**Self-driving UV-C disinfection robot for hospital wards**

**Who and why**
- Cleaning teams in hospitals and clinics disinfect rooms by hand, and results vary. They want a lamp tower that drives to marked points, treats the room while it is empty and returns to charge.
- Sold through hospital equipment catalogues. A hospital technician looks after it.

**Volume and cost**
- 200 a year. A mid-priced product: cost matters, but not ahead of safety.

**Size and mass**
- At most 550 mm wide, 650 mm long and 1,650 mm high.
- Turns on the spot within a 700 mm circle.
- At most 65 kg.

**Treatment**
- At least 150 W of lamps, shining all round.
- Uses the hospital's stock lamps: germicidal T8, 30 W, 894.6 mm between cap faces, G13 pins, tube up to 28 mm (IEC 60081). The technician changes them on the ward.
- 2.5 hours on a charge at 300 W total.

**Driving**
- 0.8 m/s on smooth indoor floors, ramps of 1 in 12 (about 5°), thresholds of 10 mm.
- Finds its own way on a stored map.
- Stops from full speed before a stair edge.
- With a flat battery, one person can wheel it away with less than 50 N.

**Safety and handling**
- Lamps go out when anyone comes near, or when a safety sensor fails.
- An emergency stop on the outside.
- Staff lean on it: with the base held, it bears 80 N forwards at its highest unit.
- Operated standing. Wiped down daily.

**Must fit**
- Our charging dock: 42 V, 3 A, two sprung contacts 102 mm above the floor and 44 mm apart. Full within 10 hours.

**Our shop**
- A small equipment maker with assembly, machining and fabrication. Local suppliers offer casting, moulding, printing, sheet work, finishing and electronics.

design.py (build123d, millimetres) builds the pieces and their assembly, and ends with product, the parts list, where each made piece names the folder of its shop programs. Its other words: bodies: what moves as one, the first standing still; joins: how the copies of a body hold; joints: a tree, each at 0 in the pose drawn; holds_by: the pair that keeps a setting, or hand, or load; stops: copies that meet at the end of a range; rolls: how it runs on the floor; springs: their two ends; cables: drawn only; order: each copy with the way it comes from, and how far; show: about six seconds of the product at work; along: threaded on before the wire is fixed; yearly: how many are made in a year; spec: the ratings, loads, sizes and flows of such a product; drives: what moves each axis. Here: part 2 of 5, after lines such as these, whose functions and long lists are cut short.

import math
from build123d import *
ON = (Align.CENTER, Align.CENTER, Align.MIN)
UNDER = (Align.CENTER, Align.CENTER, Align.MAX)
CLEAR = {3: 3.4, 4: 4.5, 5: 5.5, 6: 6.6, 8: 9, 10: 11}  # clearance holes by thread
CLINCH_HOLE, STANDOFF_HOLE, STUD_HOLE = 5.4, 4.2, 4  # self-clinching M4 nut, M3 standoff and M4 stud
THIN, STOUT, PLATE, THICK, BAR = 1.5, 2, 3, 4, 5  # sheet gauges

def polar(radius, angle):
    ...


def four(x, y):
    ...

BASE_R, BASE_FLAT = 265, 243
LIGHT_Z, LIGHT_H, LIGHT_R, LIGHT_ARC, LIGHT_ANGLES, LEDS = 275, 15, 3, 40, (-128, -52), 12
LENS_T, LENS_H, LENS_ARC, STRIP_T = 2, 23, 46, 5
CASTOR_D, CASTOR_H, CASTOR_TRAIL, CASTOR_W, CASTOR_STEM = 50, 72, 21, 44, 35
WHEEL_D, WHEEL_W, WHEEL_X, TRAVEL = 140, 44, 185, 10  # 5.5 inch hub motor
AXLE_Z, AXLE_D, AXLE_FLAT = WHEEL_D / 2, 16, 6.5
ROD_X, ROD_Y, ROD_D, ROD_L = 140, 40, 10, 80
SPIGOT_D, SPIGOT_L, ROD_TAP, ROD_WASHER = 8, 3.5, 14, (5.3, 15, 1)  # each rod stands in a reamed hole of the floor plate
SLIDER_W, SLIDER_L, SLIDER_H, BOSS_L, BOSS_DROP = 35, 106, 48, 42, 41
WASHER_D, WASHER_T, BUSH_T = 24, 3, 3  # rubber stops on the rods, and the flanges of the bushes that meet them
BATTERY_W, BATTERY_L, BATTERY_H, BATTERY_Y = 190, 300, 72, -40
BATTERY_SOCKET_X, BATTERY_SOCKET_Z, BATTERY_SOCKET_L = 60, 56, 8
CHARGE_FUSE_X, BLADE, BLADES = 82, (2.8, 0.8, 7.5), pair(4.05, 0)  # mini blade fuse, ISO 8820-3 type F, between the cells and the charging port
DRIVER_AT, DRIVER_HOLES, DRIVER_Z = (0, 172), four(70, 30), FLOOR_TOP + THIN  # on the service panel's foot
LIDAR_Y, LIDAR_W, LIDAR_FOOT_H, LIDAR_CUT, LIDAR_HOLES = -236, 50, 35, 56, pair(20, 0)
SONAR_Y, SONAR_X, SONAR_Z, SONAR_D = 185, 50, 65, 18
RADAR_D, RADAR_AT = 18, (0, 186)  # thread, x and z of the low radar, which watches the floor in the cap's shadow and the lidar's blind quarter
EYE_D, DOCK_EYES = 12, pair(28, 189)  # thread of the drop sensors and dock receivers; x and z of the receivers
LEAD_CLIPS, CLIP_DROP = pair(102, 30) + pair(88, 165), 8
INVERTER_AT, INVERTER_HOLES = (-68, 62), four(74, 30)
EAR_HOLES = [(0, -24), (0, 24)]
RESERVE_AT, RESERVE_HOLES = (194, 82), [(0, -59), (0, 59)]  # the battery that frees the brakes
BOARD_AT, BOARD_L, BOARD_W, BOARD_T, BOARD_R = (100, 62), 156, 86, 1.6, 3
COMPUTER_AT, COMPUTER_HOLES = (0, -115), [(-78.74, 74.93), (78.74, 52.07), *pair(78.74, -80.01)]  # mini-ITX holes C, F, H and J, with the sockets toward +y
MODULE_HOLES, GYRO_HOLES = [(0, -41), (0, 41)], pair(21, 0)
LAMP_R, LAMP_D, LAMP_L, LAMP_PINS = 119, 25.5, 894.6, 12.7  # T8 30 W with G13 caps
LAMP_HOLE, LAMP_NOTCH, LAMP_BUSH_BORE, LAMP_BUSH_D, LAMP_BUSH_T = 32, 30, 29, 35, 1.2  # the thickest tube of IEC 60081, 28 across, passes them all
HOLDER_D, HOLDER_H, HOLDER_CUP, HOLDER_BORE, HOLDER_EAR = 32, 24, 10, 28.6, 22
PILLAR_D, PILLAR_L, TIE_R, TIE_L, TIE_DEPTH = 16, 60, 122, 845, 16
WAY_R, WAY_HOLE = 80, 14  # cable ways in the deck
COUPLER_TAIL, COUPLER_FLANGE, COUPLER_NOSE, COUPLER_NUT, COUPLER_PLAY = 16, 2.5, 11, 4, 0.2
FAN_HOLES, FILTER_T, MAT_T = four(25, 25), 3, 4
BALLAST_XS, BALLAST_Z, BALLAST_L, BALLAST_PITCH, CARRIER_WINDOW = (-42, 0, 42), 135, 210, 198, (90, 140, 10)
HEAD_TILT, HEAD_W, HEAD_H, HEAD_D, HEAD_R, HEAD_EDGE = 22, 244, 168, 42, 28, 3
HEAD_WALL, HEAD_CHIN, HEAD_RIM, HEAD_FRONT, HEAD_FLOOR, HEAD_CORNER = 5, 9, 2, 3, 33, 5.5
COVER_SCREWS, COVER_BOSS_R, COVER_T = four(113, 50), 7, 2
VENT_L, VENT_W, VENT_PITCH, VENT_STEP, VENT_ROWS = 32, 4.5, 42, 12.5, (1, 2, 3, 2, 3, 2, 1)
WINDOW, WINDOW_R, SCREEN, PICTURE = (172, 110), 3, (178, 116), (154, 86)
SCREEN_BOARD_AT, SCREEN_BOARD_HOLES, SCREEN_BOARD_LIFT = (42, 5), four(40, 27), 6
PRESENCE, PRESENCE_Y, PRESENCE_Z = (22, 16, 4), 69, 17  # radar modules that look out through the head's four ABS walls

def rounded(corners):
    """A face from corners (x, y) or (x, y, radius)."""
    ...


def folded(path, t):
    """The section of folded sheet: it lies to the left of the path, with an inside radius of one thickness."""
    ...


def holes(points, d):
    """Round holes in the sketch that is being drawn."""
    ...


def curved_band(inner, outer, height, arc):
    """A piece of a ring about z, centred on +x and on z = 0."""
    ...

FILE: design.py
def make_head_cover():
    """ABS, which the forward presence sensor sees through."""
    inset = HEAD_RIM + 0.5
    with BuildPart() as cover:
        with BuildSketch():
            RectangleRounded(HEAD_W - 2 * inset, HEAD_H - 2 * inset, HEAD_R - inset)
            for row, count in enumerate(VENT_ROWS):
                with Locations((0, (row - len(VENT_ROWS) // 2) * VENT_STEP)), GridLocations(VENT_PITCH, 0, count, 1):
                    SlotOverall(VENT_L, VENT_W, mode=Mode.SUBTRACT)
            holes(COVER_SCREWS, CLEAR[4])
        extrude(amount=COVER_T)
    return cover.part


# ---------------------------------------------------------------- standard parts

KEY = {3: 2.5, 4: 3, 5: 4, 6: 5, 8: 6}
BUTTON_KEY = {3: 2, 4: 2.5, 5: 3, 6: 4}
CAP_HEAD = {3: 5.5, 4: 7, 5: 8.5, 6: 10, 8: 13}
BUTTON_HEAD = {3: 5.7, 4: 7.6, 5: 9.5, 6: 10.5}


def hexagon(across, height, z=0.0, mode=Mode.ADD):
    """A hexagonal prism in the part that is being built."""
    add(Pos(0, 0, z) * Solid.extrude(rounded([polar(across / math.sqrt(3), 60 * k) for k in range(6)]), (0, 0, height)), mode=mode)


def make_cap_screw(d, length):
    with BuildPart() as screw:
        Cylinder(CAP_HEAD[d] / 2, d, align=ON)
        Cylinder(d / 2, length, align=UNDER)
        ends = screw.edges().sort_by(Axis.Z)
        chamfer([ends[0], ends[-1]], 0.1 * d)
        hexagon(KEY[d], 0.6 * d, 0.4 * d, Mode.SUBTRACT)
    return screw.part


def make_button_screw(d, length):
    rim, top = BUTTON_HEAD[d] / 2, 0.55 * d
    with BuildPart() as screw:
        with BuildSketch(Plane.XZ):
            with BuildLine():
                Polyline((0.4 * rim, top), (0, top), (0, -length), (0.4 * d, -length), (d / 2, 0.1 * d - length), (d / 2, 0), (rim, 0), (rim, 0.15 * top))
                RadiusArc((rim, 0.15 * top), (0.4 * rim, top), -1.2 * rim)
            make_face()
        revolve(axis=Axis.Z)
        hexagon(BUTTON_KEY[d], top, 0.35 * top, Mode.SUBTRACT)
    return screw.part


def make_nut(d, across, height):
    with BuildPart() as nut:
        Cylinder(0.58 * across, height, align=ON)
        chamfer(nut.edges().filter_by(GeomType.CIRCLE), min(0.07 * across, 0.3 * height))
        hexagon(across, height, mode=Mode.INTERSECT)
        Hole(d / 2)
    return nut.part


def make_lock_nut(d, across, height, overall):
    with BuildPart() as nut:
        add(make_nut(d, across, height))
        with Locations((0, 0, height)):  # collar with the nylon ring
            Cone(0.47 * across, 0.4 * across, overall - height, align=ON)
        Hole(d / 2)
    return nut.part


def make_stud():
    with BuildPart() as stud:
        Cylinder(STUD_HOLE / 2, 12, align=ON)
        chamfer(stud.edges().sort_by(Axis.Z)[-1], 0.45)
    return stud.part


def make_ring(bore, d, height):
    """A washer or a press-in standoff."""
    with BuildPart() as ring:
        Cylinder(d / 2, height, align=ON)
        Hole(bore / 2)
    return ring.part


def make_insert(d, length):
    with BuildPart() as insert:
        Cylinder((d + 1) / 2, length, align=UNDER)
        Hole(d / 2)
    return insert.part


def make_clinch_nut():
    with BuildPart() as nut:
        Cylinder(3.95, 2, align=ON)
        Cylinder(CLINCH_HOLE / 2, 0.9, align=UNDER)
        Hole(2)
    return nut.part


def make_tie_rod():
    with BuildPart() as rod:
        Cylinder(4, TIE_L, align=UNDER)
        chamfer(rod.edges().filter_by(GeomType.CIRCLE), 0.6)
    return rod.part


def make_guide_rod():
    """Its shoulder is at z = 0."""
    with BuildPart() as rod:
        Cylinder(ROD_D / 2 - 0.015, ROD_L, align=ON)
        Cylinder(SPIGOT_D / 2 - 0.005, SPIGOT_L, align=UNDER)
        ends = rod.edges().filter_by(GeomType.CIRCLE).sort_by(Axis.Z)
        chamfer([ends[0], ends[-1]], 0.5)
        with Locations((0, 0, -SPIGOT_L), Location((0, 0, ROD_L), (180, 0, 0))):
            Cylinder(2.5, ROD_TAP, align=ON, mode=Mode.SUBTRACT)
    return rod.part


def make_edge_trim(length, width, radius, panel):
    """A rubber channel round an opening in a plate whose top is z = 0."""
    with BuildPart() as trim:
        for z, lip, height in ((0, 2, 1), (-panel, 0, panel), (-panel - 1, 2, 1)):
            with BuildSketch(Plane.XY.offset(z)):
                RectangleRounded(length + 2 * lip, width + 2 * lip, radius + lip)
                RectangleRounded(length - 2, width - 2, radius - 1, mode=Mode.SUBTRACT)
            extrude(amount=height)
    return trim.part


def make_lead_clip():
    """Sticks under z = 0, and grips a 6 mm lead that runs along y."""
    with BuildPart() as clip:
        Box(16, 16, 1.5, align=UNDER)
        Box(4, 10, CLIP_DROP, align=UNDER)
        with Locations((0, 0, -CLIP_DROP)):
            Cylinder(4.2, 10, rotation=(90, 0, 0))
            Cylinder(3, 10, rotation=(90, 0, 0), mode=Mode.SUBTRACT)
            Box(4.5, 10, 5, align=UNDER, mode=Mode.SUBTRACT)
    return clip.part


def make_foam_pad(size):
    with BuildPart() as pad:
        Box(*size, align=ON)
    return pad.part


def make_cable_bush(panel):
    """Snaps into a plate whose top is z = 0."""
    with BuildPart() as bush:
        Cylinder(WAY_HOLE / 2 + 1.5, 1.5, align=ON)
        Cylinder(WAY_HOLE / 2 - 0.05, panel + 0.1, align=UNDER)
        with Locations((0, 0, -panel - 0.1)):  # barb, slit to four fingers
            Cone(WAY_HOLE / 2 - 0.5, WAY_HOLE / 2 + 0.4, 3, align=UNDER)
        with Locations((0, 0, -0.5)), PolarLocations(0, 2, 0, 180):
            Box(2 * WAY_HOLE, 1.5, 3 * panel, align=UNDER, mode=Mode.SUBTRACT)
        Hole(WAY_HOLE / 2 - 1.2)
    return bush.part


def make_lamp_bush():
    """A grommet in a plate whose top is z = 0; only its thin lip touches the lamp, and sheds liquid."""
    t, bore, hole, flange, tube = LAMP_BUSH_T, LAMP_BUSH_BORE / 2, LAMP_HOLE / 2, LAMP_BUSH_D / 2, LAMP_D / 2
    with BuildPart() as bush:
        with BuildSketch(Plane.XZ):
            add(rounded([(bore, -PLATE - t), (flange, -PLATE - t, 0.4), (flange, -PLATE), (hole, -PLATE), (hole, 0), (flange, 0), (flange, t, 0.4), (bore, t), (tube, t + 1), (tube, t + 0.5), (bore, t - 0.5)]))
        revolve(axis=Axis.Z)
    return bush.part


# ---------------------------------------------------------------- wheels

HUB_R, HUB_HALF, CORE_R, CORE_HALF, SHAFT_R = 54, 22, 43.5, 11, 7.5
AXLE_END, AXLE_SHOULDER = ROD_X - SLIDER_W / 2 - WHEEL_X, ROD_X + SLIDER_W / 2 - WHEEL_X
BEARING_R, BEARING_W, BEARING_XS = 16, 9, (-17.5, 16)  # 6002-2RS
BRAKE_R, BRAKE_FACE = 46, 13


def turned_about_x(*profiles):
    with BuildPart() as part:
        with BuildSketch():
            for corners in profiles:
                add(rounded(corners))
        revolve(axis=Axis.X)
    return part.part


def make_motor_stator():
    """The fixed axle, which points to -x, with the wound core."""
    with BuildPart() as stator:
        add(turned_about_x([(AXLE_END, 0), (AXLE_END, AXLE_D / 2 - 0.02), (AXLE_SHOULDER, AXLE_D / 2 - 0.02), (AXLE_SHOULDER, 11), (-HUB_HALF - 0.2, 11), (-HUB_HALF - 0.2, SHAFT_R), (-CORE_HALF - 1.8, SHAFT_R), (-CORE_HALF - 1.8, 10),
                            (-3, 10), (-3, 26), (-CORE_HALF, 26), (-CORE_HALF, CORE_R), (CORE_HALF, CORE_R), (CORE_HALF, 26), (3, 26), (3, 10), (CORE_HALF + 0.3, 10), (CORE_HALF + 0.3, SHAFT_R), (20, SHAFT_R), (20, 0)]))
        with BuildSketch(Plane.YZ):
            with PolarLocations(CORE_R - 4, 18):
                Rectangle(12, 3)
        extrude(amount=CORE_HALF, both=True, mode=Mode.SUBTRACT)
        with Locations((AXLE_END, 0, -AXLE_FLAT)):
            Box(SLIDER_W, AXLE_D, AXLE_D, align=(Align.MIN, Align.CENTER, Align.MAX), mode=Mode.SUBTRACT)
    return stator.part


def make_motor_rotor():
    seat = BEARING_XS[1] + BEARING_W / 2
    with BuildPart() as rotor:
        add(turned_about_x([(-HUB_HALF, BEARING_R), (-HUB_HALF, 22), (4 - HUB_HALF, 28), (4 - HUB_HALF, 44), (2 - HUB_HALF, 46), (2 - HUB_HALF, HUB_R), (HUB_HALF - 2, HUB_R), (HUB_HALF - 2, 46), (HUB_HALF - 4, 44), (HUB_HALF - 4, 28), (HUB_HALF + 1, 22),
                            (HUB_HALF + 1, 0), (seat, 0), (seat, BEARING_R), (seat - BEARING_W, BEARING_R), (seat - BEARING_W, 20), (14, 24), (14, 48), (-13, 48), (-13, BEARING_R)]))
        with BuildSketch(Plane.YZ.offset(2 - HUB_HALF)):  # heads of the cover's screws
            with PolarLocations(50, 6):
                Circle(3)
        extrude(amount=-1.8)
    return rotor.part


def make_motor_brake():
    """Coil body and armature, keyed to the axle; springs press the armature on the lining unless the coil is fed."""
    return turned_about_x([(3, 10), (CORE_HALF, 10), (CORE_HALF, 21), (BRAKE_FACE, 24), (BRAKE_FACE, BRAKE_R), (CORE_HALF + 0.3, BRAKE_R), (CORE_HALF + 0.3, 25.5), (3, 25.5)])


def make_motor_brake_lining():
    return turned_about_x([(BRAKE_FACE + 0.2, 30), (14, 30), (14, BRAKE_R), (BRAKE_FACE + 0.2, BRAKE_R)])


def make_motor_magnets():
    return turned_about_x([(-CORE_HALF, CORE_R + 0.6), (CORE_HALF, CORE_R + 0.6), (CORE_HALF, 48), (-CORE_HALF, 48)])


def make_motor_bearings():
    return turned_about_x(*[[(x - BEARING_W / 2, SHAFT_R + 0.03), (x + BEARING_W / 2, SHAFT_R + 0.03), (x + BEARING_W / 2, BEARING_R), (x - BEARING_W / 2, BEARING_R)] for x in BEARING_XS])


def make_motor_tyre():
    r, half = WHEEL_D / 2, WHEEL_W / 2
    grooves = [p for x in (8, -8) for p in ((x + 1.5, r), (x + 1, r - 2), (x - 1, r - 2), (x - 1.5, r))]
    return turned_about_x([(-half, HUB_R), (half, HUB_R), (half, r, 10), *grooves, (-half, r, 10)])


CASTOR_AXLE = Location((CASTOR_TRAIL, 0, CASTOR_D / 2 - CASTOR_H), (90, 0, 0))
CASTOR_CROWN = -12


def make_castor_stem():
    """M10 stem, upper ball race and king pin; z = 0 is its seat."""
    with BuildPart() as stem:
        Cylinder(5, CASTOR_STEM, align=ON)
        Cone(19, 14, 7.8, align=UNDER)
        Cylinder(4, 17, align=UNDER)
        with Locations((0, 0, CASTOR_CROWN - 2.2)):
            Cylinder(7, 3, align=UNDER)
    return stem.part


def make_castor_fork():
    axle_z = CASTOR_AXLE.position.Z
    with BuildPart() as fork:
        with BuildSketch(Plane.YZ):
            add(folded([(CASTOR_W / 2, -CASTOR_H), (CASTOR_W / 2, CASTOR_CROWN), (-CASTOR_W / 2, CASTOR_CROWN), (-CASTOR_W / 2, -CASTOR_H)], 2))
        extrude(amount=CASTOR_D, both=True)
        with BuildSketch(Plane.XZ):
            add(rounded([(-19, 0), (-19, CASTOR_CROWN - 6), (CASTOR_TRAIL + 7, axle_z - 16, 7), (CASTOR_TRAIL + 7, 0)]))
        extrude(amount=CASTOR_W, both=True, mode=Mode.INTERSECT)
        with Locations((0, 0, CASTOR_CROWN)):  # lower ball race
            Cylinder(19, 4, align=ON)
            Cylinder(4.1, 12, mode=Mode.SUBTRACT)
        with Locations(CASTOR_AXLE):  # axle bolt with its head and nut
            Cylinder(3, CASTOR_W + 8)
            for z in (CASTOR_W / 2, -CASTOR_W / 2 - 3):
                hexagon(10, 3, z)
    return fork.part


def make_castor_hub():
    with BuildPart() as hub:
        with Locations(CASTOR_AXLE):
            Cylinder(6, CASTOR_W - 4.4)
            with Locations((0, 0, -10.5), (0, 0, 10.5)):
                Cylinder(18, 17)
            with Locations((0, 0, -19), (0, 0, 19)):
                Cylinder(15, 6, mode=Mode.SUBTRACT)
            Cylinder(6, CASTOR_W - 4.4)
            Cylinder(3.1, CASTOR_W, mode=Mode.SUBTRACT)
    return hub.part


def make_castor_tyres():
    with BuildPart() as tyres:
        with Locations(CASTOR_AXLE), Locations((0, 0, -10.5), (0, 0, 10.5)):
            Cylinder(CASTOR_D / 2, 17)
        fillet(tyres.edges().filter_by(GeomType.CIRCLE), 5)
        with Locations(CASTOR_AXLE), Locations((0, 0, -10.5), (0, 0, 10.5)):  # a groove round each tread
            Torus(CASTOR_D / 2, 0.7, mode=Mode.SUBTRACT)
        with Locations(CASTOR_AXLE):
            Cylinder(18, CASTOR_W, mode=Mode.SUBTRACT)
    return tyres.part


# ---------------------------------------------------------------- electrical units

FLANGE_T = 2  # mounting ears of the cased units
DRIVER_PLUGS = {"left": (45, -30), "right": (-45, -30), "plus": (-8, -40), "minus": (2, -40), "data": (24, -40), "brakes": (-24, -40)}
INVERTER_PLUGS = {"plus": (-56, 30), "minus": (-44, 30), "live": (50, 30), "neutral": (40, 30), "earth": (30, 30)}
CONTACTOR_PLUGS = {"in": (10, -8), "out": (-10, -8), "coil": (0, 12)}
RELAY_PLUGS = dict(zip(("out", "in", "minus", "plus"), four(12.7, 24.3)))
FUSE_PLUGS = {"in": (0, 13), "out": (0, -13)}
SENSOR_PLUGS = {**FUSE_PLUGS, "signal": (0, 0)}
DIODE_PLUGS = {(end, pole): (x, y) for end, (_, y) in FUSE_PLUGS.items() for pole, x in (("tap", -8), ("plus", 0), ("minus", 8))}  # a tap is a solder cup on plus
BLOCK_PLUGS = {(pole, k): (x, 7.5 * (2 - k)) for pole, x in (("plus", -18), ("minus", 18)) for k in range(5)}
RESERVE, RESERVE_PLUGS = (25, 108, 54), {"plus": (0, 14), "minus": (0, 24), "out": (0, 44)}
RESISTOR, RESISTOR_WIRE = (3.2, 16), (0.6, 4)  # diameter and length of the sleeve, and of the wire in the cup
DRIVER_H, INVERTER_H, CONTACTOR_H, RELAY_TERMINAL_Z, FUSE_H, BLOCK_H, TERMINAL_H = 31, 48, 46, 17, 24, 16, 5
MODULE, MODULE_PORT_Z, PORT_Z = (45, 70, 23), 15, 10
BALLAST, BALLAST_PORT_Z = (40, 180, 28), 18


def cased(body, flange, screws, thread, plugs=(), fins=0):
    """A cased unit on a flange, with terminals on its top and cooling grooves along y."""
    with BuildPart() as unit:
        with BuildSketch():
            RectangleRounded(*flange, 3)
        extrude(amount=FLANGE_T)
        with BuildSketch():
            RectangleRounded(*body[:2], 3)
        extrude(amount=body[2])
        if fins:
            with Locations((0, body[1] / 2 * (1 if plugs and plugs[0][1] < 0 else -1), body[2])), GridLocations((body[0] - 8) / fins, 0, fins, 1):
                Box(3, body[1] * (1.1 if plugs else 2.1), 6, mode=Mode.SUBTRACT)
        if plugs:
            with Locations(*[(x, y, body[2]) for x, y in plugs]):
                Box(7, 6.5, TERMINAL_H, align=ON)
        with Locations(*screws):
            Cylinder(CLEAR[thread] / 2, FLANGE_T, align=ON, mode=Mode.SUBTRACT)
    return unit.part


def make_motor_driver():
    return cased((126, 97, DRIVER_H), (150, 97), DRIVER_HOLES, 4, list(DRIVER_PLUGS.values()), 12)


def make_inverter():
    return cased((134, 90, INVERTER_H), (160, 90), INVERTER_HOLES, 4, list(INVERTER_PLUGS.values()), 12)


def make_contactor():
    return cased((38, 36, CONTACTOR_H), (38, 60), EAR_HOLES, 4, list(CONTACTOR_PLUGS.values()))


def make_fuse_holder():
    return cased((20, 36, FUSE_H), (20, 60), EAR_HOLES, 4, list(FUSE_PLUGS.values()))


def make_lamp_current_sensor():
    return cased((20, 36, FUSE_H), (20, 60), EAR_HOLES, 4, list(SENSOR_PLUGS.values()))


def make_charge_diode():
    with BuildPart() as diode:
        add(cased((26, 36, FUSE_H), (26, 60), EAR_HOLES, 4, list(DIODE_PLUGS.values())))
        with Locations(*[(*DIODE_PLUGS[end, "tap"], FUSE_H + TERMINAL_H) for end in FUSE_PLUGS]):
            Hole(RESISTOR_WIRE[0] / 2 + 0.05, RESISTOR_WIRE[1])
    return diode.part


def make_sense_resistor():
    """Sleeved on the end of its lead; it stands on a terminal at z = 0, so that no thin wire lies before it."""
    with BuildPart() as resistor:
        Cylinder(RESISTOR[0] / 2, RESISTOR[1], align=ON)
        chamfer(resistor.edges().filter_by(GeomType.CIRCLE), 0.6)
        Cylinder(RESISTOR_WIRE[0] / 2, RESISTOR_WIRE[1], align=UNDER)
    return resistor.part


def make_brake_reserve():
    return cased(RESERVE, (RESERVE[0], 128), RESERVE_HOLES, 4, list(RESERVE_PLUGS.values()))


def make_terminal_block():
    """Its first pair of terminals is the feed; each of the other four has a blade fuse."""
    with BuildPart() as block:
        add(cased((50, 38, BLOCK_H), (50, 60), EAR_HOLES, 4, list(BLOCK_PLUGS.values())))
        with Locations(*[(0, BLOCK_PLUGS["plus", k][1], BLOCK_H) for k in range(1, 5)]):
            Box(11, 4, 9, align=ON)
    return block.part


def make_converter():
    return cased(MODULE, (MODULE[0], 90), MODULE_HOLES, 3, fins=6)


def make_router():
    return cased((60, *MODULE[1:]), (60, 90), MODULE_HOLES, 3)


def make_gyro():
    return cased((32, 32, 14), (50, 32), GYRO_HOLES, 3)


def make_ballast():
    return cased(BALLAST, (BALLAST[0], BALLAST_L), [(0, k * BALLAST_PITCH / 2) for k in (-1, 1)], 4)


def make_battery():
    with BuildPart() as battery:
        Box(BATTERY_W, BATTERY_L, BATTERY_H, align=ON)
        fillet(battery.edges(), 3)
        with Locations(*[(x, BATTERY_L / 2, BATTERY_SOCKET_Z) for x in (-BATTERY_SOCKET_X, BATTERY_SOCKET_X)]):  # keyed power and charging sockets
            Box(24, 2 * BATTERY_SOCKET_L, 12)
        with Locations((CHARGE_FUSE_X, BATTERY_L / 2, BATTERY_SOCKET_Z)):  # holder of the charging fuse
            Box(16, 2 * BATTERY_SOCKET_L, 12)
            with Locations(Location((0, BATTERY_SOCKET_L, 0), (-90, 0, 0))), Locations(*BLADES):
                Box(BLADE[0], BLADE[1] - 0.06, BLADE[2], align=UNDER, mode=Mode.SUBTRACT)  # spring contacts
        with Locations((0, BATTERY_L / 2, BATTERY_SOCKET_Z)):  # pull handle
            Box(70, 2 * BATTERY_SOCKET_L, 12)
        with Locations((0, BATTERY_L / 2 + 3, BATTERY_SOCKET_Z)):
            Box(60, 6, 12, mode=Mode.SUBTRACT)
    return battery.part


def make_charge_fuse():
    with BuildPart() as fuse:
        Box(10.9, 3.8, 8.8, align=ON)
        chamfer(fuse.edges().group_by(Axis.Z)[-1], 0.5)
        with Locations(*BLADES):
            Box(*BLADE, align=UNDER)
    return fuse.part


def make_computer():
    with BuildPart() as computer:
        with BuildSketch():
            Rectangle(170, 170)
            holes(COMPUTER_HOLES, 3.8)
        extrude(amount=BOARD_T)
        with Locations((0, 74, BOARD_T)), GridLocations(22, 0, 6, 1):  # sockets
            Box(17, 22, 15, align=ON)
        with Locations((0, -62, BOARD_T), (0, 42, BOARD_T)):  # memory and disk
            Box(70, 24, 6, align=ON)
    return computer.part


def make_computer_sink():
    with BuildPart() as sink:
        with Locations((0, -10, BOARD_T)):
            Box(90, 66, 4, align=ON)
            with GridLocations(8, 0, 12, 1):
                Box(2, 66, 24, align=ON)
    return sink.part


def make_lidar():
    with BuildPart() as lidar:
        with BuildSketch():
            RectangleRounded(LIDAR_W, LIDAR_W, 4)
        extrude(amount=LIDAR_FOOT_H)
        with Locations((0, 0, LIDAR_FOOT_H)):
            Cone(19, 22, 35, align=ON)
        fillet(lidar.edges().group_by(Axis.Z)[-1], 4)
        with Locations(*LIDAR_HOLES):
            Cylinder(1.5, 6, align=ON, mode=Mode.SUBTRACT)
    return lidar.part


def make_panel_unit(d, depth, flange, lip, nose, height):
    """A threaded barrel behind a flange at z = 0, with a button, dome or socket in front."""
    with BuildPart() as unit:
        Cylinder(flange / 2, lip, align=ON)
        chamfer(unit.edges().group_by(Axis.Z)[-1], 0.4 * lip)
        Cylinder(nose / 2, height, align=ON)
        fillet(unit.edges().group_by(Axis.Z)[-1], min(0.8 * (height - lip), 0.4 * nose))
        Cylinder(d / 2, depth, align=UNDER)
    return unit.part


MAIN_SWITCH = (22, 34, 27, 2.5, 19, 7)  # thread, depth, flange and its thickness, nose and its height
EYE = (EYE_D, 18, 15, 2, 10, 7)
SONAR = (SONAR_D, 24, 22, 2.5, 15, 3.5)
RADAR = (RADAR_D, 24, 22, 2.5, 17, 8)


def make_coupler(d, coupling, across):
    """The panel half: a threaded tail behind a flange at z = 0, and the thread for the plug's ring in front."""
    with BuildPart() as coupler:
        Cylinder(across / 2, COUPLER_FLANGE, align=ON)
        Cylinder(coupling / 2, COUPLER_NOSE, align=ON)
        Cylinder(d / 2, COUPLER_TAIL, align=UNDER)
        ends = coupler.edges().sort_by(Axis.Z)
        chamfer([ends[0], ends[-1]], 0.5)
    return coupler.part


def make_coupler_plug(coupling, across, length):
    """The cable half: ring, sleeve and gland; its ring ends at z = 0."""
    with BuildPart() as plug:
        Cylinder(across / 2, 0.25 * length, align=ON)
        Cylinder(across / 2 - 1, 0.8 * length, align=ON)
        Cylinder(across / 2 - 3, length, align=ON)
        fillet(plug.edges().sort_by(Axis.Z)[-1], 1.5)
        Cylinder(coupling / 2, COUPLER_NOSE - COUPLER_FLANGE + 1, align=ON, mode=Mode.SUBTRACT)
    return plug.part


def make_presence_sensor():
    """A radar module; its aerial side is at z = 0, and it looks along -z."""
    with BuildPart() as sensor:
        with BuildSketch():
            RectangleRounded(*PRESENCE[:2], 1.5)
        extrude(amount=PRESENCE[2])
    return sensor.part


SMA_D, ANTENNA_Z, JACK_TAIL = 6.35, 25, 10  # z = 0 is the front rim's underside


def make_antenna_jack():
    with BuildPart() as jack:
        hexagon(8, 2, -2)
        Cylinder(SMA_D / 2, 14, align=ON)
        Cylinder(2, JACK_TAIL, align=UNDER)
    return jack.part


def make_antenna_elbow():
    with BuildPart() as elbow:
        hexagon(8, 8, 8)
        with Locations((0, 0, 16)):
            Cylinder(3.2, 6, align=ON)
        with Locations((0, 0, ANTENNA_Z)):
            Box(8, 7, 7)
        Cylinder(SMA_D / 2, 14, align=ON, mode=Mode.SUBTRACT)
    return elbow.part


def make_antenna_whip():
    with BuildPart() as whip:
        with Locations(Location((4, 0, ANTENNA_Z), (0, 90, 0))):
            Cone(4.8, 4.2, 96, align=ON)
        fillet(whip.edges().sort_by(Axis.X)[-1], 2.5)
    return whip.part


STRIP_R = BASE_R - THIN - LENS_T
LED_D, LED_H = 11, 2.6


def make_light_diodes():
    with BuildPart() as diodes:
        with PolarLocations(STRIP_R - LED_H - 0.2, LEDS, -LIGHT_ARC / 2, LIGHT_ARC, endpoint=True):
            Cylinder(LED_D / 2, LED_H, rotation=(0, 90, 0), align=ON)
    return diodes.part


def make_light_strip():
    with BuildPart() as strip:
        add(curved_band(STRIP_R - STRIP_T, STRIP_R, LENS_H, LENS_ARC))
        add(curved_band(STRIP_R - 2, STRIP_R + 1, LIGHT_H + 1, LENS_ARC - 2), mode=Mode.SUBTRACT)
        add(make_light_diodes(), mode=Mode.SUBTRACT)
    return strip.part


def make_fan_filter():
    """The filter's guard, which is screwed on with the fan; the cover snaps over its lower half."""
    with BuildPart() as guard:
        with BuildSketch():
            RectangleRounded(FAN_S, FAN_S, 4)
        extrude(amount=FILTER_T / 2)
        with BuildSketch():
            RectangleRounded(FAN_S - 2, FAN_S - 2, 3)
        extrude(amount=FILTER_T)
        with BuildSketch():
            with GridLocations(6, 0, 7, 1):
                SlotOverall(38, 4, rotation=90)
            with Locations(*FAN_HOLES):
                Circle(CLEAR[4] / 2)
        extrude(amount=FILTER_T, mode=Mode.SUBTRACT)
    return guard.part


def make_filter_mat():
    with BuildPart() as mat:
        Cylinder(FAN_S / 2, MAT_T, align=UNDER)
    return mat.part


def make_filter_cover():
    """Holds the mat, and is pulled off by hand; z = 0 is the guard's underside."""
    wall, inside, catch = 1.2, FAN_S / 2 + 0.1, FILTER_T / 2
    with BuildPart() as cover:
        with BuildSketch(Plane.XY.offset(-MAT_T - wall)):
            RectangleRounded(2 * (inside + wall), 2 * (inside + wall), 4 + wall)
            with GridLocations(6, 0, 7, 1):
                SlotOverall(42, 4.5, rotation=90, mode=Mode.SUBTRACT)
        extrude(amount=wall + MAT_T + FILTER_T - 0.2)
        with BuildSketch(Plane.XY.offset(-MAT_T)):
            RectangleRounded(2 * inside, 2 * inside, 4)
        extrude(amount=MAT_T + FILTER_T, mode=Mode.SUBTRACT)
        with BuildSketch(Plane.XZ):  # a barb on two sides, sloped both ways
            for s in (-1, 1):
                Polygon(*[(s * inside, catch - 0.05), (s * (inside - 0.5), catch + 0.25), (s * inside, FILTER_T - 0.2)][::-s], align=None)
        extrude(amount=8, both=True)
    return cover.part


LAMP_CAP_L = 14


def make_lamp_glass():
    with BuildPart() as glass:
        with Locations((0, 0, LAMP_CAP_L)):
            Cylinder(LAMP_D / 2, LAMP_L - 2 * LAMP_CAP_L, align=ON)
        Hole(LAMP_D / 2 - 0.8)
    return glass.part


def make_lamp_caps():
    with BuildPart() as caps:
        with Locations(Location(), Location((0, 0, LAMP_L), (180, 0, 0))):
            Cylinder(LAMP_D / 2, LAMP_CAP_L, align=ON)
            with GridLocations(0, LAMP_PINS, 1, 2):
                Cylinder(1.2, 7, align=UNDER)
    return caps.part


HOLDER_PORT_Z = 18


def make_lamp_holder():
    """A push-on G13 holder; its ears bear at z = 0, its mouth is set back for the lamp's bush, and its lead enters from -x."""
    with BuildPart() as holder:
        with BuildSketch():
            SlotCenterToCenter(2 * HOLDER_EAR, 10, rotation=90)
            holes([(0, -HOLDER_EAR), (0, HOLDER_EAR)], CLEAR[3])
        extrude(amount=PLATE)
        Cylinder(HOLDER_D / 2, HOLDER_H, align=ON)
        fillet(holder.edges().group_by(Axis.Z)[-1], 2)
        Cylinder(LAMP_BUSH_D / 2 + 0.5, LAMP_BUSH_T, align=ON, mode=Mode.SUBTRACT)
        Cylinder(HOLDER_BORE / 2, HOLDER_CUP, align=ON, mode=Mode.SUBTRACT)
        with Locations((0, 0, LAMP_BUSH_T)):  # lead-in for the cap
            Cone(HOLDER_BORE / 2 + 0.7, HOLDER_BORE / 2, 2, align=ON, mode=Mode.SUBTRACT)
        with Locations((0, 0, HOLDER_CUP)), GridLocations(0, LAMP_PINS, 1, 2):  # funnels lead the pins to their spring contacts
            Cylinder(1.45, 8, align=ON, mode=Mode.SUBTRACT)
            Cone(3.5, 1.45, 2, align=ON, mode=Mode.SUBTRACT)
    return holder.part


SCREEN_PAD, SCREEN_PADS = (150, 10, 1), [(0, -30), (0, 42)]
SCREEN_Z = HEAD_FLOOR + SCREEN_PAD[2]
SCREEN_T = HEAD_D - HEAD_FRONT - SCREEN_Z


def make_screen_frame():
    """The module's case with its black bezel; the glass comes bedded in it."""
    with BuildPart() as frame:
        with BuildSketch():
            RectangleRounded(*SCREEN, HEAD_CORNER)
        extrude(amount=SCREEN_T)
        with BuildSketch(Plane.XY.offset(SCREEN_T)):
            RectangleRounded(WINDOW[0] - 0.6, WINDOW[1] - 0.6, WINDOW_R)
            Rectangle(*PICTURE, mode=Mode.SUBTRACT)
        extrude(amount=HEAD_FRONT - 0.2)
    return frame.part


def make_screen_panel():
    with BuildPart() as panel:
        with Locations((0, 0, SCREEN_T)):
            Box(*PICTURE, HEAD_FRONT - 0.2, align=ON)
    return panel.part


def make_screen_board():
    with BuildPart() as board:
        with BuildSketch():
            RectangleRounded(88, 62, 3)
            holes(SCREEN_BOARD_HOLES, 3.2)
        extrude(amount=BOARD_T)
        with Locations((0, 4, BOARD_T)):  # processor under its sink
            Box(26, 26, 7, align=ON)
        with Locations((-22, 25, BOARD_T), (0, 25, BOARD_T), (22, 25, BOARD_T)):  # sockets
            Box(15, 12, 8, align=ON)
    return board.part


# ---------------------------------------------------------------- catalogue units

# Flanged sintered bush
BUSH_BORE = 10.05  # E8 when pressed in: 0.08 of play on the rod
BUSH_OD = 16  # outside diameter
BUSH_L = 16  # length in all, flange included
BUSH_FLANGE = 22  # flange diameter
BUSH_CH = 0.4  # chamfers

# Serrated flange nut
FLANGE_NUT_D = 4  # thread, major diameter
FLANGE_NUT_S = 7  # across flats
FLANGE_NUT_M = 4.6  # height with the flange
FLANGE_NUT_DC = 10  # flange diameter
FLANGE_NUT_EDGE = 0.8  # flange thickness at its edge
FLANGE_NUT_TEETH = 20  # teeth under the flange
FLANGE_NUT_TOOTH = 0.2  # depth of the teeth at the edge

# Ring terminal
TAG_HOLE = 4.3  # hole in the palm
TAG_B = 8  # palm width
TAG_T = 1.6  # palm thickness
TAG_L = 18  # length overall
TAG_TUBE = 4.2  # tube diameter
TAG_INNER = 2.6  # tube bore
TAG_BARREL = 7  # tube length for the crimp

# Rubber grommet
GROMMET_HOLE = 10  # hole in the panel

GROMMET_T = 1.5  # panel thickness
GROMMET_BORE = 7  # bore, for the cable
GROMMET_OD = 14  # flange diameter
GROMMET_F = 2  # flange thickness, each side
GROMMET_H = 5.5  # height over all
GROMMET_SKIN = 0  # skin that closes the bore at the outer face, 0 if open

# Hexagon standoff M3 x 10
BOARD_STANDOFF_M = 3  # both threads, major diameter
BOARD_STANDOFF_PITCH = 0.5  # thread pitch
BOARD_STANDOFF_L = 10  # length of the hexagon, the height that it gives
BOARD_STANDOFF_STUD = 6  # stud length
BOARD_STANDOFF_AF = 5.5  # width across flats
BOARD_STANDOFF_DEPTH = 6  # female thread depth

# Solid state relay
RELAY_L = 60  # length
RELAY_W = 45  # width
RELAY_H = 23  # height
RELAY_BASE = 3  # metal base's thickness
RELAY_PITCH = 47.6  # between the two mounting holes
RELAY_HOLE = 4.5  # mounting hole, and slot at the other end
RELAY_TY = 12.7  # terminals, from the middle line
RELAY_M1 = 4  # mains terminal screws, M
RELAY_M2 = 3  # control terminal screws, M

# GX16 charging socket
SOCKET_RING = 2  # pins on the circle
SOCKET_MID = 0  # pins in the middle, 0 or 1
SOCKET_PC = 7.6  # pins' circle
SOCKET_PIND = 2  # pin diameter
SOCKET_THREAD = 16  # thread, pitch 1 mm
SOCKET_FRONT = 11.5  # from the panel's back to the front end
SOCKET_FLANGE = 19  # flange diameter
SOCKET_FT = 2.5  # flange thickness
SOCKET_REAR = 16  # diameter behind the flange
SOCKET_BACK = 7.5  # from the panel's back to the insert's end
SOCKET_CUP = 4.5  # length of the solder cups
SOCKET_L = 23.5  # length overall
SOCKET_INSIDE = 13.2  # bore for the plug
SOCKET_NUT = 18  # nut across flats
SOCKET_NUTT = 2  # nut thickness

# Brake release: miniature toggle switch, four poles
RELEASE_D = 6  # bush thread, major diameter
RELEASE_BUSH = 9  # bush length above the case
RELEASE_L = 13.2  # case length, along the lever's swing
RELEASE_W = 21.8  # case width
RELEASE_H = 9.7  # case depth behind the panel, without terminals
RELEASE_LEVER = 10.5  # lever length above the bush
RELEASE_TIP = 3  # lever diameter at the tip
RELEASE_PIVOT = 6.9  # lever's pivot above the case
RELEASE_THROW = 25  # from one position to the other
RELEASE_TX = [-4.7, 0, 4.7]  # terminals along x
RELEASE_TY = [-7.2, -2.4, 2.4, 7.2]  # terminals along y, one row a pole
RELEASE_TERM = (0.8, 2, 4.2)  # terminal thickness, width and length
RELEASE_NUT = 8  # nut across flats
RELEASE_NUT_H = 2  # nut height

# Emergency stop button
STOP_D = 16  # threaded body in the hole
STOP_COLLAR = 20  # collar diameter
STOP_COLLAR_H = 5  # collar height
STOP_HEAD = 30  # mushroom head diameter
STOP_HEAD_H = 14  # head height
STOP_RISE = 27  # head's top above the panel, without a key
STOP_TRAVEL = 4  # travel to the latch
STOP_KEY_D = 0  # lock barrel in the head, 0 for twist release
STOP_PANEL = 2  # panel thickness that it is drawn for
STOP_MAX_PANEL = 3.5  # thickest panel
STOP_NUT = 20  # fixing ring diameter
STOP_NUT_H = 4  # fixing ring height
STOP_DEEP = 28  # depth behind the panel's front, without solder tabs
STOP_BLOCK_W = 8.8  # width of one contact block
STOP_BLOCK_L = 17.8  # length of the contact blocks
STOP_BLOCKS = 2  # contact blocks side by side
STOP_SCREW = 0  # head of a terminal screw, turned from behind (0: solder tabs)
STOP_TERM_W = 2.8  # solder tab's width (0: screw terminals)
STOP_TERM_T = 0.5  # solder tab's thickness
STOP_TERM_L = 6  # solder tab's length

# Start button
START_BARREL = 19  # barrel thread, major diameter
START_HEAD = 22  # head diameter
START_HEAD_H = 2  # head height
START_BUTTON = 14.5  # button diameter
START_RAISE = 0.3  # how far the button stands above the head
START_TRAVEL = 2.5  # button travel
START_THREAD_L = 16  # threaded length behind the panel's front
START_DEPTH = 30  # depth behind the panel's front, without the tabs
START_TABS = [[-4.75, 0], [0, 0], [4.75, 0]]  # tabs' places, x and y
START_TAB_L = 7  # tab length
START_NUT = 22  # nut across flats
START_PANEL = 2  # panel thickness for which the nut is drawn
START_RING = []  # diameter of the light ring, on lit sizes

# Axial fan
FAN_S = 60  # side of the square frame
FAN_T = 25  # depth of the frame
FAN_P = 50  # pitch of the four screw holes
FAN_HOLE = 4.3  # screw hole
FAN_FL = 4  # thickness of each of the two flanges
FAN_BORE = 57  # air duct's inner diameter
FAN_HUB = 31  # rotor hub's diameter
FAN_BLADES = 7  # blades
FAN_ARMS = 3  # struts that hold the motor
FAN_ARM = 3  # depth of the struts
FAN_WIRE = 1.2  # lead's outer diameter

# Loudspeaker
SPEAKER_W = 40  # frame's width, both ways
SPEAKER_DEEP = 18  # depth behind the flange
SPEAKER_CUT = 37  # cut-out
SPEAKER_PITCH = 33  # between the screw holes, both ways
SPEAKER_HOLE = 3.2  # screw hole
SPEAKER_TRAY = 8  # basket depth
SPEAKER_MAG = 30  # magnet diameter
SPEAKER_MAG_T = 6  # magnet thickness
SPEAKER_MAG_ID = 14  # magnet's hole
SPEAKER_PLATE = 2  # thickness of each steel plate at the magnet


def make_bush_bush():
    with BuildPart() as bush:
        with Locations((0, 0, BUSH_T - BUSH_L)):
            Cylinder(BUSH_OD / 2, BUSH_L, align=(Align.CENTER, Align.CENTER, Align.MIN))
        Cylinder(BUSH_FLANGE / 2, BUSH_T, align=(Align.CENTER, Align.CENTER, Align.MIN))
        Cylinder(BUSH_BORE / 2, 3 * BUSH_L, mode=Mode.SUBTRACT)
        rims = bush.edges().filter_by(GeomType.CIRCLE).group_by(Axis.Z)
        chamfer(rims[0] + rims[-1], BUSH_CH)
    return bush.part


def make_flange_nut_nut():
    up = (Align.CENTER, Align.CENTER, Align.MIN)
    with BuildPart() as nut:
        with BuildSketch():
            RegularPolygon(FLANGE_NUT_S / 2, 6, major_radius=False)
        extrude(amount=FLANGE_NUT_M)
        Cone(0.475 * FLANGE_NUT_S + 1.732 * FLANGE_NUT_M, 0.475 * FLANGE_NUT_S, FLANGE_NUT_M, align=up, mode=Mode.INTERSECT)  # takes the top corners off
        Cylinder(FLANGE_NUT_DC / 2, FLANGE_NUT_EDGE, align=up)
        with Locations((0, 0, FLANGE_NUT_EDGE)):
            Cone(FLANGE_NUT_DC / 2, FLANGE_NUT_S / 2, 0.22 * (FLANGE_NUT_DC - FLANGE_NUT_S), align=up)  # the flange slopes up to the flats
        Cylinder(FLANGE_NUT_D / 2, FLANGE_NUT_M, align=up, mode=Mode.SUBTRACT)
        Cone(0.55 * FLANGE_NUT_D, 0.5 * FLANGE_NUT_D, 0.05 * FLANGE_NUT_D, align=up, mode=Mode.SUBTRACT)
    # one gap between teeth: steep on the side that bites when the nut turns loose
    with BuildPart() as gap:
        for r in (0.3 * FLANGE_NUT_DC, 0.55 * FLANGE_NUT_DC):
            wide = 5.6 * r / FLANGE_NUT_TEETH
            with BuildSketch(Plane.YZ.offset(r)):
                Polygon((0, -0.01), (wide, -0.01), (0, 2 * FLANGE_NUT_TOOTH * r / FLANGE_NUT_DC), align=None)
        loft()
    with BuildPart() as cut:
        add(nut.part)
        with PolarLocations(0, FLANGE_NUT_TEETH):
            add(gap.part, mode=Mode.SUBTRACT)
    return cut.part


def make_tag_lug():
    end = TAG_L - TAG_B / 2
    with BuildPart() as lug:
        with BuildSketch():
            Circle(TAG_B / 2)
            with Locations((TAG_B / 4, 0)):
                Rectangle(TAG_B / 2 + 0.2, TAG_B)
            Circle(TAG_HOLE / 2, mode=Mode.SUBTRACT)
        extrude(amount=TAG_T)
        with BuildSketch(Plane.YZ.offset(TAG_B / 2)):  # the flat palm opens into the tube
            with Locations((0, TAG_T / 2)):
                RectangleRounded(TAG_B, TAG_T, 0.2 * TAG_T)
        with BuildSketch(Plane.YZ.offset(end - TAG_BARREL)):
            with Locations((0, TAG_TUBE / 2)):
                RectangleRounded(TAG_TUBE, TAG_TUBE, TAG_TUBE / 2 - 0.02)  # as good as round
        loft()
        with BuildSketch(Plane.YZ.offset(end - TAG_BARREL)):
            with Locations((0, TAG_TUBE / 2)):
                Circle(TAG_TUBE / 2)
        extrude(amount=TAG_BARREL)
        with BuildSketch(Plane.YZ.offset(end)):
            with Locations((0, TAG_TUBE / 2)):
                Circle(TAG_INNER / 2)
        extrude(amount=-TAG_BARREL, mode=Mode.SUBTRACT)
        with Locations((end - TAG_BARREL + 1.3, 0, TAG_TUBE)):
            Cylinder(0.8, TAG_TUBE, mode=Mode.SUBTRACT)  # to see that the wire is home
    return lug.part


def make_grommet_grommet():
    with BuildPart() as grommet:
        with Locations((0, 0, GROMMET_F / 2), (0, 0, -GROMMET_T - GROMMET_F / 2)):
            Cylinder(GROMMET_OD / 2, GROMMET_F)
        fillet(grommet.edges(), 0.4 * GROMMET_F)
        with Locations((0, 0, -GROMMET_T / 2)):
            Cylinder(GROMMET_HOLE / 2, GROMMET_T)  # the groove that the panel sits in
        with Locations((0, 0, GROMMET_F - GROMMET_SKIN)):
            Cylinder(GROMMET_BORE / 2, GROMMET_H - GROMMET_SKIN, align=(Align.CENTER, Align.CENTER, Align.MAX), mode=Mode.SUBTRACT)
        rims = grommet.edges().filter_by(GeomType.CIRCLE).filter_by(lambda e: abs(e.radius - GROMMET_BORE / 2) < 0.01).sort_by(Axis.Z)
        fillet(rims[:1] if GROMMET_SKIN else rims, 0.2 * GROMMET_F)
    return grommet.part


def make_board_standoff_standoff():
    up, down = (Align.CENTER, Align.CENTER, Align.MIN), (Align.CENTER, Align.CENTER, Align.MAX)
    with BuildPart() as standoff:
        Cylinder(0.59 * BOARD_STANDOFF_AF, BOARD_STANDOFF_L, align=up)
        chamfer(standoff.edges().filter_by(GeomType.CIRCLE), 0.08 * BOARD_STANDOFF_AF)  # turned ends, which cut the hexagon's corners
        with BuildSketch():
            RegularPolygon(BOARD_STANDOFF_AF / 2, 6, major_radius=False, rotation=30)
        extrude(amount=BOARD_STANDOFF_L, mode=Mode.INTERSECT)
        with Locations((0, 0, BOARD_STANDOFF_L)):
            Cylinder(BOARD_STANDOFF_M / 2, BOARD_STANDOFF_DEPTH, align=down, mode=Mode.SUBTRACT)  # female thread, at its major diameter
        Cylinder(BOARD_STANDOFF_M / 2 - 0.65 * BOARD_STANDOFF_PITCH, 1.5 * BOARD_STANDOFF_PITCH, align=down)  # undercut
        with Locations((0, 0, -1.5 * BOARD_STANDOFF_PITCH)):
            Cylinder(BOARD_STANDOFF_M / 2, BOARD_STANDOFF_STUD - 1.5 * BOARD_STANDOFF_PITCH, align=down)  # stud
        chamfer(standoff.edges().group_by(Axis.Z)[0], 0.6 * BOARD_STANDOFF_PITCH)
    return standoff.part


def make_relay_base():
    with BuildPart() as base:
        with Locations((0, 0, RELAY_BASE / 2)):
            Box(RELAY_L, RELAY_W, RELAY_BASE)
        fillet(base.edges().filter_by(Axis.Z), 2)
        with Locations((-RELAY_PITCH / 2, 0, RELAY_BASE), (RELAY_PITCH / 2, 0, RELAY_BASE)):
            Hole(RELAY_HOLE / 2)
        with Locations((RELAY_PITCH / 2 + 10, 0, RELAY_BASE / 2)):
            Box(20, RELAY_HOLE, RELAY_BASE, mode=Mode.SUBTRACT)
    return base.part


def make_relay_body():
    tall = RELAY_H - RELAY_BASE
    seat = RELAY_BASE + 0.55 * tall  # the terminals' level
    with BuildPart() as body:
        with Locations((0, 0, RELAY_BASE + tall / 2)):
            Box(RELAY_L - 1, RELAY_W - 1, tall)
        fillet(body.edges().filter_by(Axis.Z), 2)
        fillet(body.faces().sort_by(Axis.Z)[-1].edges(), 0.8)
        for end in (-1, 1):
            with Locations((end * RELAY_PITCH / 2, 0, RELAY_BASE + tall / 2)):  # room for the mounting screw's head
                Cylinder(RELAY_HOLE + 0.5, tall, mode=Mode.SUBTRACT)
            with Locations((end * (RELAY_PITCH / 2 + 10), 0, RELAY_BASE + tall / 2)):
                Box(20, 2 * RELAY_HOLE + 1, tall, mode=Mode.SUBTRACT)
            with Locations(*[(end * (RELAY_PITCH / 2 + 3), side * RELAY_TY, seat + 10) for side in (-1, 1)]):
                Box(17, 11, 20, mode=Mode.SUBTRACT)
        with Locations((8, 0, RELAY_H)):
            Cylinder(1.5, 2, mode=Mode.SUBTRACT)
    return body.part


def make_relay_terminals():
    seat = RELAY_BASE + 0.55 * (RELAY_H - RELAY_BASE)
    with BuildPart() as terminals:
        for end, size in ((-1, RELAY_M1), (1, RELAY_M2)):
            for side in (-1, 1):
                with Locations((end * (RELAY_PITCH / 2 + 0.5), side * RELAY_TY, seat + 0.5)):
                    Box(10, 9, 1)
                with Locations((end * (RELAY_PITCH / 2 + 0.5), side * RELAY_TY, seat + 1 + 0.35 * size)):
                    Cylinder(size, 0.7 * size)
                with Locations((end * (RELAY_PITCH / 2 + 0.5), side * RELAY_TY, seat + 1 + 0.7 * size)):
                    Box(0.3 * size, 1.3 * size, 0.6 * size, mode=Mode.SUBTRACT)
                    Box(1.3 * size, 0.3 * size, 0.6 * size, mode=Mode.SUBTRACT)
    return terminals.part


def make_relay_lamp():
    with BuildPart() as lamp:
        with Locations((8, 0, RELAY_H - 0.5)):
            Cylinder(1.5, 1)
    return lamp.part


def make_socket_shell():
    with BuildPart() as shell:
        with BuildSketch(Plane.XY.offset(-SOCKET_BACK)):
            Circle(SOCKET_REAR / 2)
        extrude(amount=SOCKET_BACK)
        with BuildSketch(Plane.XY.offset(-SOCKET_FT)):
            Circle(SOCKET_FLANGE / 2)
        extrude(amount=SOCKET_FT)
        with BuildSketch():
            Circle(SOCKET_THREAD / 2)
        extrude(amount=SOCKET_FRONT)
        chamfer(shell.faces().sort_by(Axis.Z)[-1].edges(), 0.4)
        Cylinder(SOCKET_INSIDE / 2, 3 * SOCKET_L, mode=Mode.SUBTRACT)
        with Locations((0, SOCKET_INSIDE / 2, 0)):  # the slot for the plug's key
            Box(2.2, 1.2, SOCKET_FRONT + 1, align=(Align.CENTER, Align.CENTER, Align.MIN), mode=Mode.SUBTRACT)
    return shell.part


def make_socket_insert():
    with BuildPart() as insert:
        with Locations((0, 0, -SOCKET_BACK)):
            Cylinder(SOCKET_INSIDE / 2 + 0.01, SOCKET_BACK + 1, align=(Align.CENTER, Align.CENTER, Align.MIN))
        with PolarLocations(SOCKET_PC / 2, SOCKET_RING, start_angle=90 + 180 / SOCKET_RING):
            Cylinder(SOCKET_PIND / 2 + 0.03, 3 * SOCKET_L, mode=Mode.SUBTRACT)
        if SOCKET_MID:
            Cylinder(SOCKET_PIND / 2 + 0.03, 3 * SOCKET_L, mode=Mode.SUBTRACT)
    return insert.part


def make_socket_pins():
    with BuildPart() as pins:
        with BuildSketch(Plane.XY.offset(-SOCKET_BACK - SOCKET_CUP)) as ends:
            with PolarLocations(SOCKET_PC / 2, SOCKET_RING, start_angle=90 + 180 / SOCKET_RING):
                Circle(SOCKET_PIND / 2)
            if SOCKET_MID:
                Circle(SOCKET_PIND / 2)
        extrude(amount=SOCKET_L - 2)
        chamfer(pins.faces().group_by(Axis.Z)[-1].edges(), 0.2 * SOCKET_PIND)
        with BuildSketch(Plane.XY.offset(-SOCKET_BACK - SOCKET_CUP)):  # hollow ends for the solder
            with PolarLocations(SOCKET_PC / 2, SOCKET_RING, start_angle=90 + 180 / SOCKET_RING):
                Circle(0.32 * SOCKET_PIND)
            if SOCKET_MID:
                Circle(0.32 * SOCKET_PIND)
        extrude(amount=SOCKET_CUP - 0.5, mode=Mode.SUBTRACT)
    return pins.part


def make_socket_nut():
    with BuildPart() as nut:
        with BuildSketch(Plane.XY.offset(2)):
            RegularPolygon(SOCKET_NUT / 2, 6, major_radius=False)
            Circle(SOCKET_THREAD / 2 + 0.04, mode=Mode.SUBTRACT)
        extrude(amount=SOCKET_NUTT)
    return nut.part


def make_release_body():
    with BuildPart() as body:
        Box(RELEASE_L, RELEASE_W, RELEASE_H, align=UNDER)
        chamfer(body.edges().group_by(Axis.Z)[0], 0.5)
        Cylinder(RELEASE_D / 2, RELEASE_BUSH, align=ON)
        chamfer(body.edges().group_by(Axis.Z)[-1], 0.4)
        with Locations((0, 0, RELEASE_PIVOT - 0.4 * RELEASE_D)):
            Cylinder(0.36 * RELEASE_D + 0.05, RELEASE_BUSH, align=ON, mode=Mode.SUBTRACT)
        with Locations(*[(x, y, -RELEASE_H) for x in RELEASE_TX for y in RELEASE_TY]):
            Box(*RELEASE_TERM, align=UNDER)
    return body.part


def make_release_lever():
    reach = RELEASE_BUSH - RELEASE_PIVOT + RELEASE_LEVER - RELEASE_TIP / 2
    with BuildPart() as lever:
        with Locations(Location((0, 0, RELEASE_PIVOT), (0, -RELEASE_THROW / 2, 0))):
            Sphere(0.36 * RELEASE_D)  # turns in the bush
            Cone(0.17 * RELEASE_D, RELEASE_TIP / 2, reach, align=ON)
            with Locations((0, 0, reach)):
                Sphere(RELEASE_TIP / 2)
    return lever.part


def make_stop_body():
    with BuildPart() as body:
        Cylinder(STOP_COLLAR / 2, STOP_COLLAR_H, align=(Align.CENTER, Align.CENTER, Align.MIN))
        fillet(body.edges().group_by(Axis.Z)[-1], 1.2)
        Cylinder(STOP_D / 2, STOP_MAX_PANEL + STOP_NUT_H + 2, rotation=(180, 0, 0), align=(Align.CENTER, Align.CENTER, Align.MIN))
        with Locations((0, 0, STOP_COLLAR_H)):
            Cylinder(0.41 * STOP_D + 0.15, 2 * STOP_TRAVEL + 2, mode=Mode.SUBTRACT)  # the head's stem slides here
    return body.part


def make_stop_head():
    with BuildPart() as head:
        with Locations((0, 0, STOP_RISE - STOP_HEAD_H / 2)):
            Cylinder(STOP_HEAD / 2, STOP_HEAD_H)
        fillet(head.edges().group_by(Axis.Z)[-1], 0.5 * STOP_HEAD_H)
        fillet(head.edges().group_by(Axis.Z)[0], 1.5)
        with Locations((0, 0, STOP_COLLAR_H - 0.8)):
            Cylinder(0.41 * STOP_D, STOP_RISE - STOP_COLLAR_H - 2, align=(Align.CENTER, Align.CENTER, Align.MIN))
        if STOP_KEY_D:
            with Locations((0, 0, STOP_RISE - 1)):
                Cylinder(STOP_KEY_D / 2, 5, align=(Align.CENTER, Align.CENTER, Align.MIN))
            with Locations((0, 0, STOP_RISE + 4)):
                Box(2, 0.55 * STOP_KEY_D, 6, mode=Mode.SUBTRACT)  # keyway
        else:
            with BuildSketch(Plane.XY.offset(STOP_RISE)):  # arrows that show the way to turn
                for a in (0, 120, 240):
                    SlotArc(CenterArc((0, 0), 0.19 * STOP_HEAD, a, 60), 0.035 * STOP_HEAD)
                    with Locations(Location((0.19 * STOP_HEAD * math.cos(math.radians(a)), 0.19 * STOP_HEAD * math.sin(math.radians(a)), 0), (0, 0, a + 30))):
                        RegularPolygon(0.07 * STOP_HEAD, 3)
            extrude(amount=-0.7, mode=Mode.SUBTRACT)
    return head.part


def make_stop_nut():
    with BuildPart() as nut:
        with Locations((0, 0, -STOP_PANEL - STOP_NUT_H / 2)):
            Cylinder(STOP_NUT / 2, STOP_NUT_H)
            with PolarLocations(STOP_NUT / 2, 12):
                Cylinder(0.05 * STOP_NUT, STOP_NUT_H, mode=Mode.SUBTRACT)
            Cylinder(STOP_D / 2, STOP_NUT_H, mode=Mode.SUBTRACT)
    return nut.part


def make_stop_contacts():
    top = -STOP_MAX_PANEL - STOP_NUT_H - 2
    with BuildPart() as contacts:
        with Locations((0, 0, top - 3)):
            Box(STOP_COLLAR, STOP_COLLAR, 6)  # coupling on the body's end
        fillet(contacts.edges().filter_by(Axis.Z), 2)
        with Locations((0, 0, (top - 6 - STOP_DEEP) / 2)):
            with GridLocations(STOP_BLOCK_W, 0, STOP_BLOCKS, 1):
                Box(STOP_BLOCK_W - 0.3, STOP_BLOCK_L, STOP_DEEP + top - 6)
        if STOP_SCREW:
            with GridLocations(STOP_BLOCK_W, STOP_BLOCK_L, STOP_BLOCKS, 2):
                with Locations((0, 0, 8 - STOP_DEEP)):
                    Box(4.5, 12, 4.5, mode=Mode.SUBTRACT)  # the wire goes in at the block's end
            with GridLocations(STOP_BLOCK_W, STOP_BLOCK_L - 10, STOP_BLOCKS, 2):
                with Locations((0, 0, -STOP_DEEP)):
                    Cylinder(STOP_SCREW / 2 + 0.5, 6, mode=Mode.SUBTRACT)
                with Locations((0, 0, 2.2 - STOP_DEEP)):
                    Cylinder(STOP_SCREW / 2, 2.4)  # terminal screw, sunk
                with Locations((0, 0, 1 - STOP_DEEP)):
                    Box(STOP_SCREW, 1, 1.6, mode=Mode.SUBTRACT)
        else:
            with Locations((0, 0, -STOP_DEEP - STOP_TERM_L / 2)):
                with GridLocations(STOP_BLOCK_W, STOP_BLOCK_L - 1.6 * STOP_TERM_W, STOP_BLOCKS, 2):
                    Box(STOP_TERM_W, STOP_TERM_T, STOP_TERM_L)
    return contacts.part


def make_start_body():
    with BuildPart() as body:
        with Locations((0, 0, START_HEAD_H / 2)):
            Cylinder(START_HEAD / 2, START_HEAD_H)
        chamfer(body.edges().sort_by(Axis.Z)[-1], 0.8)
        with Locations((0, 0, -START_THREAD_L / 2)):
            Cylinder(START_BARREL / 2, START_THREAD_L)
        with Locations((0, 0, -START_DEPTH / 2)):
            Cylinder(START_BARREL / 2 - 1, START_DEPTH)  # plastic switch block
        with Locations(*[(x, y, -START_DEPTH - START_TAB_L / 2) for x, y in START_TABS]):
            Box(0.5, 2.2 if START_BARREL < 14 else 2.8, START_TAB_L)
        with Locations(*[Location((x, y, -START_DEPTH - START_TAB_L + 2), (0, 90, 0)) for x, y in START_TABS]):
            Cylinder(0.6, 1, mode=Mode.SUBTRACT)
        for ring in START_RING:  # light ring round the button
            with Locations((0, 0, START_HEAD_H)):
                Cylinder(ring / 2, 0.5, mode=Mode.SUBTRACT)
        with Locations((0, 0, START_HEAD_H - 2.6 - START_TRAVEL)):
            Cylinder(START_BUTTON / 2 + 0.1, 9, align=(Align.CENTER, Align.CENTER, Align.MIN), mode=Mode.SUBTRACT)
    return body.part


def make_start_button():
    with BuildPart() as button:
        with Locations((0, 0, START_HEAD_H - 2.5)):
            Cylinder(START_BUTTON / 2, 2.5 + START_RAISE, align=(Align.CENTER, Align.CENTER, Align.MIN))
        fillet(button.edges().sort_by(Axis.Z)[-1], 0.25)
    return button.part


def make_start_nut():
    with BuildPart() as nut:
        with BuildSketch(Plane.XY.offset(-START_PANEL)):
            RegularPolygon(START_NUT / 2, 6, major_radius=False)
            Circle(START_BARREL / 2 + 0.04, mode=Mode.SUBTRACT)
        extrude(amount=-3)
    return nut.part


def make_fan_frame():
    with BuildPart() as frame:
        with BuildSketch(Plane.XY, Plane.XY.offset(FAN_T - FAN_FL)):
            RectangleRounded(FAN_S, FAN_S, (FAN_S - FAN_P) * 0.42)
        extrude(amount=FAN_FL)
        with Locations((0, 0, FAN_T / 2)):
            Cylinder(FAN_S / 2 - 0.2, FAN_T)
            Cylinder(FAN_BORE / 2, FAN_T, mode=Mode.SUBTRACT)
        with Locations((0, 0, FAN_ARM / 2)):
            Cylinder(FAN_HUB / 2, FAN_ARM)  # motor's base, with the circuit board inside
        reach = (FAN_BORE + 1 - FAN_HUB) / 2 + 1
        for k in range(FAN_ARMS):
            with Locations(Location((0, 0, 0), (0, 0, 360 / FAN_ARMS * k - 90)) * Location((FAN_HUB / 2 - 1 + reach / 2, 0, FAN_ARM / 2))):
                Box(reach, 2 * FAN_WIRE + 1.4, FAN_ARM)
        with Locations(*[(x, y, FAN_T / 2) for x in (-FAN_P / 2, FAN_P / 2) for y in (-FAN_P / 2, FAN_P / 2)]):
            Cylinder(FAN_HOLE / 2, FAN_T, mode=Mode.SUBTRACT)
        with Locations((0, -FAN_HUB / 2 + 1 - FAN_S / 2, FAN_WIRE / 2)):
            Box(2 * FAN_WIRE + 0.1, FAN_S, FAN_WIRE + 0.1, mode=Mode.SUBTRACT)  # the leads' channel, out through the flange
    return frame.part


def make_fan_rotor():
    low, high = FAN_ARM + 0.4, FAN_T - 0.5
    tall, tip = high - low - 0.8, FAN_BORE / 2 - 0.012 * FAN_S - 0.1
    with BuildPart() as blade:
        for r, lean in ((FAN_HUB / 2 - 0.6, 48), (tip + 2, 28)):
            c, s = math.cos(math.radians(lean)), math.sin(math.radians(lean))
            half = tall / s / 2 * 0.94
            with BuildSketch(Plane((r, 0, (low + high) / 2), (0, c, s), (1, 0, 0))):
                with BuildLine():
                    ThreePointArc((-half, 0), (0, half * 0.14 + 0.5 + FAN_S / 150), (half, 0))
                    ThreePointArc((half, 0), (0, half * 0.14), (-half, 0))
                make_face()
        loft()
        with Locations((0, 0, (low + high) / 2)):
            Cylinder(tip, high - low, mode=Mode.INTERSECT)
    with BuildPart() as rotor:
        with Locations((0, 0, (low + high) / 2)):
            Cylinder(FAN_HUB / 2, high - low)
        fillet(rotor.edges().group_by(Axis.Z)[-1], FAN_HUB * 0.04)
        for k in range(FAN_BLADES):
            add(blade.part.rotate(Axis.Z, 360 / FAN_BLADES * k))
    return rotor.part


def make_fan_leads():
    start, end = -FAN_HUB / 2 + 0.9, -FAN_S / 2 - 12  # the first 12 mm of about 300
    with BuildPart() as leads:
        with Locations(*[Location((x, (start + end) / 2, FAN_WIRE / 2), (90, 0, 0)) for x in (-FAN_WIRE / 2, FAN_WIRE / 2)]):
            Cylinder(FAN_WIRE / 2 - 0.02, start - end)
    return leads.part
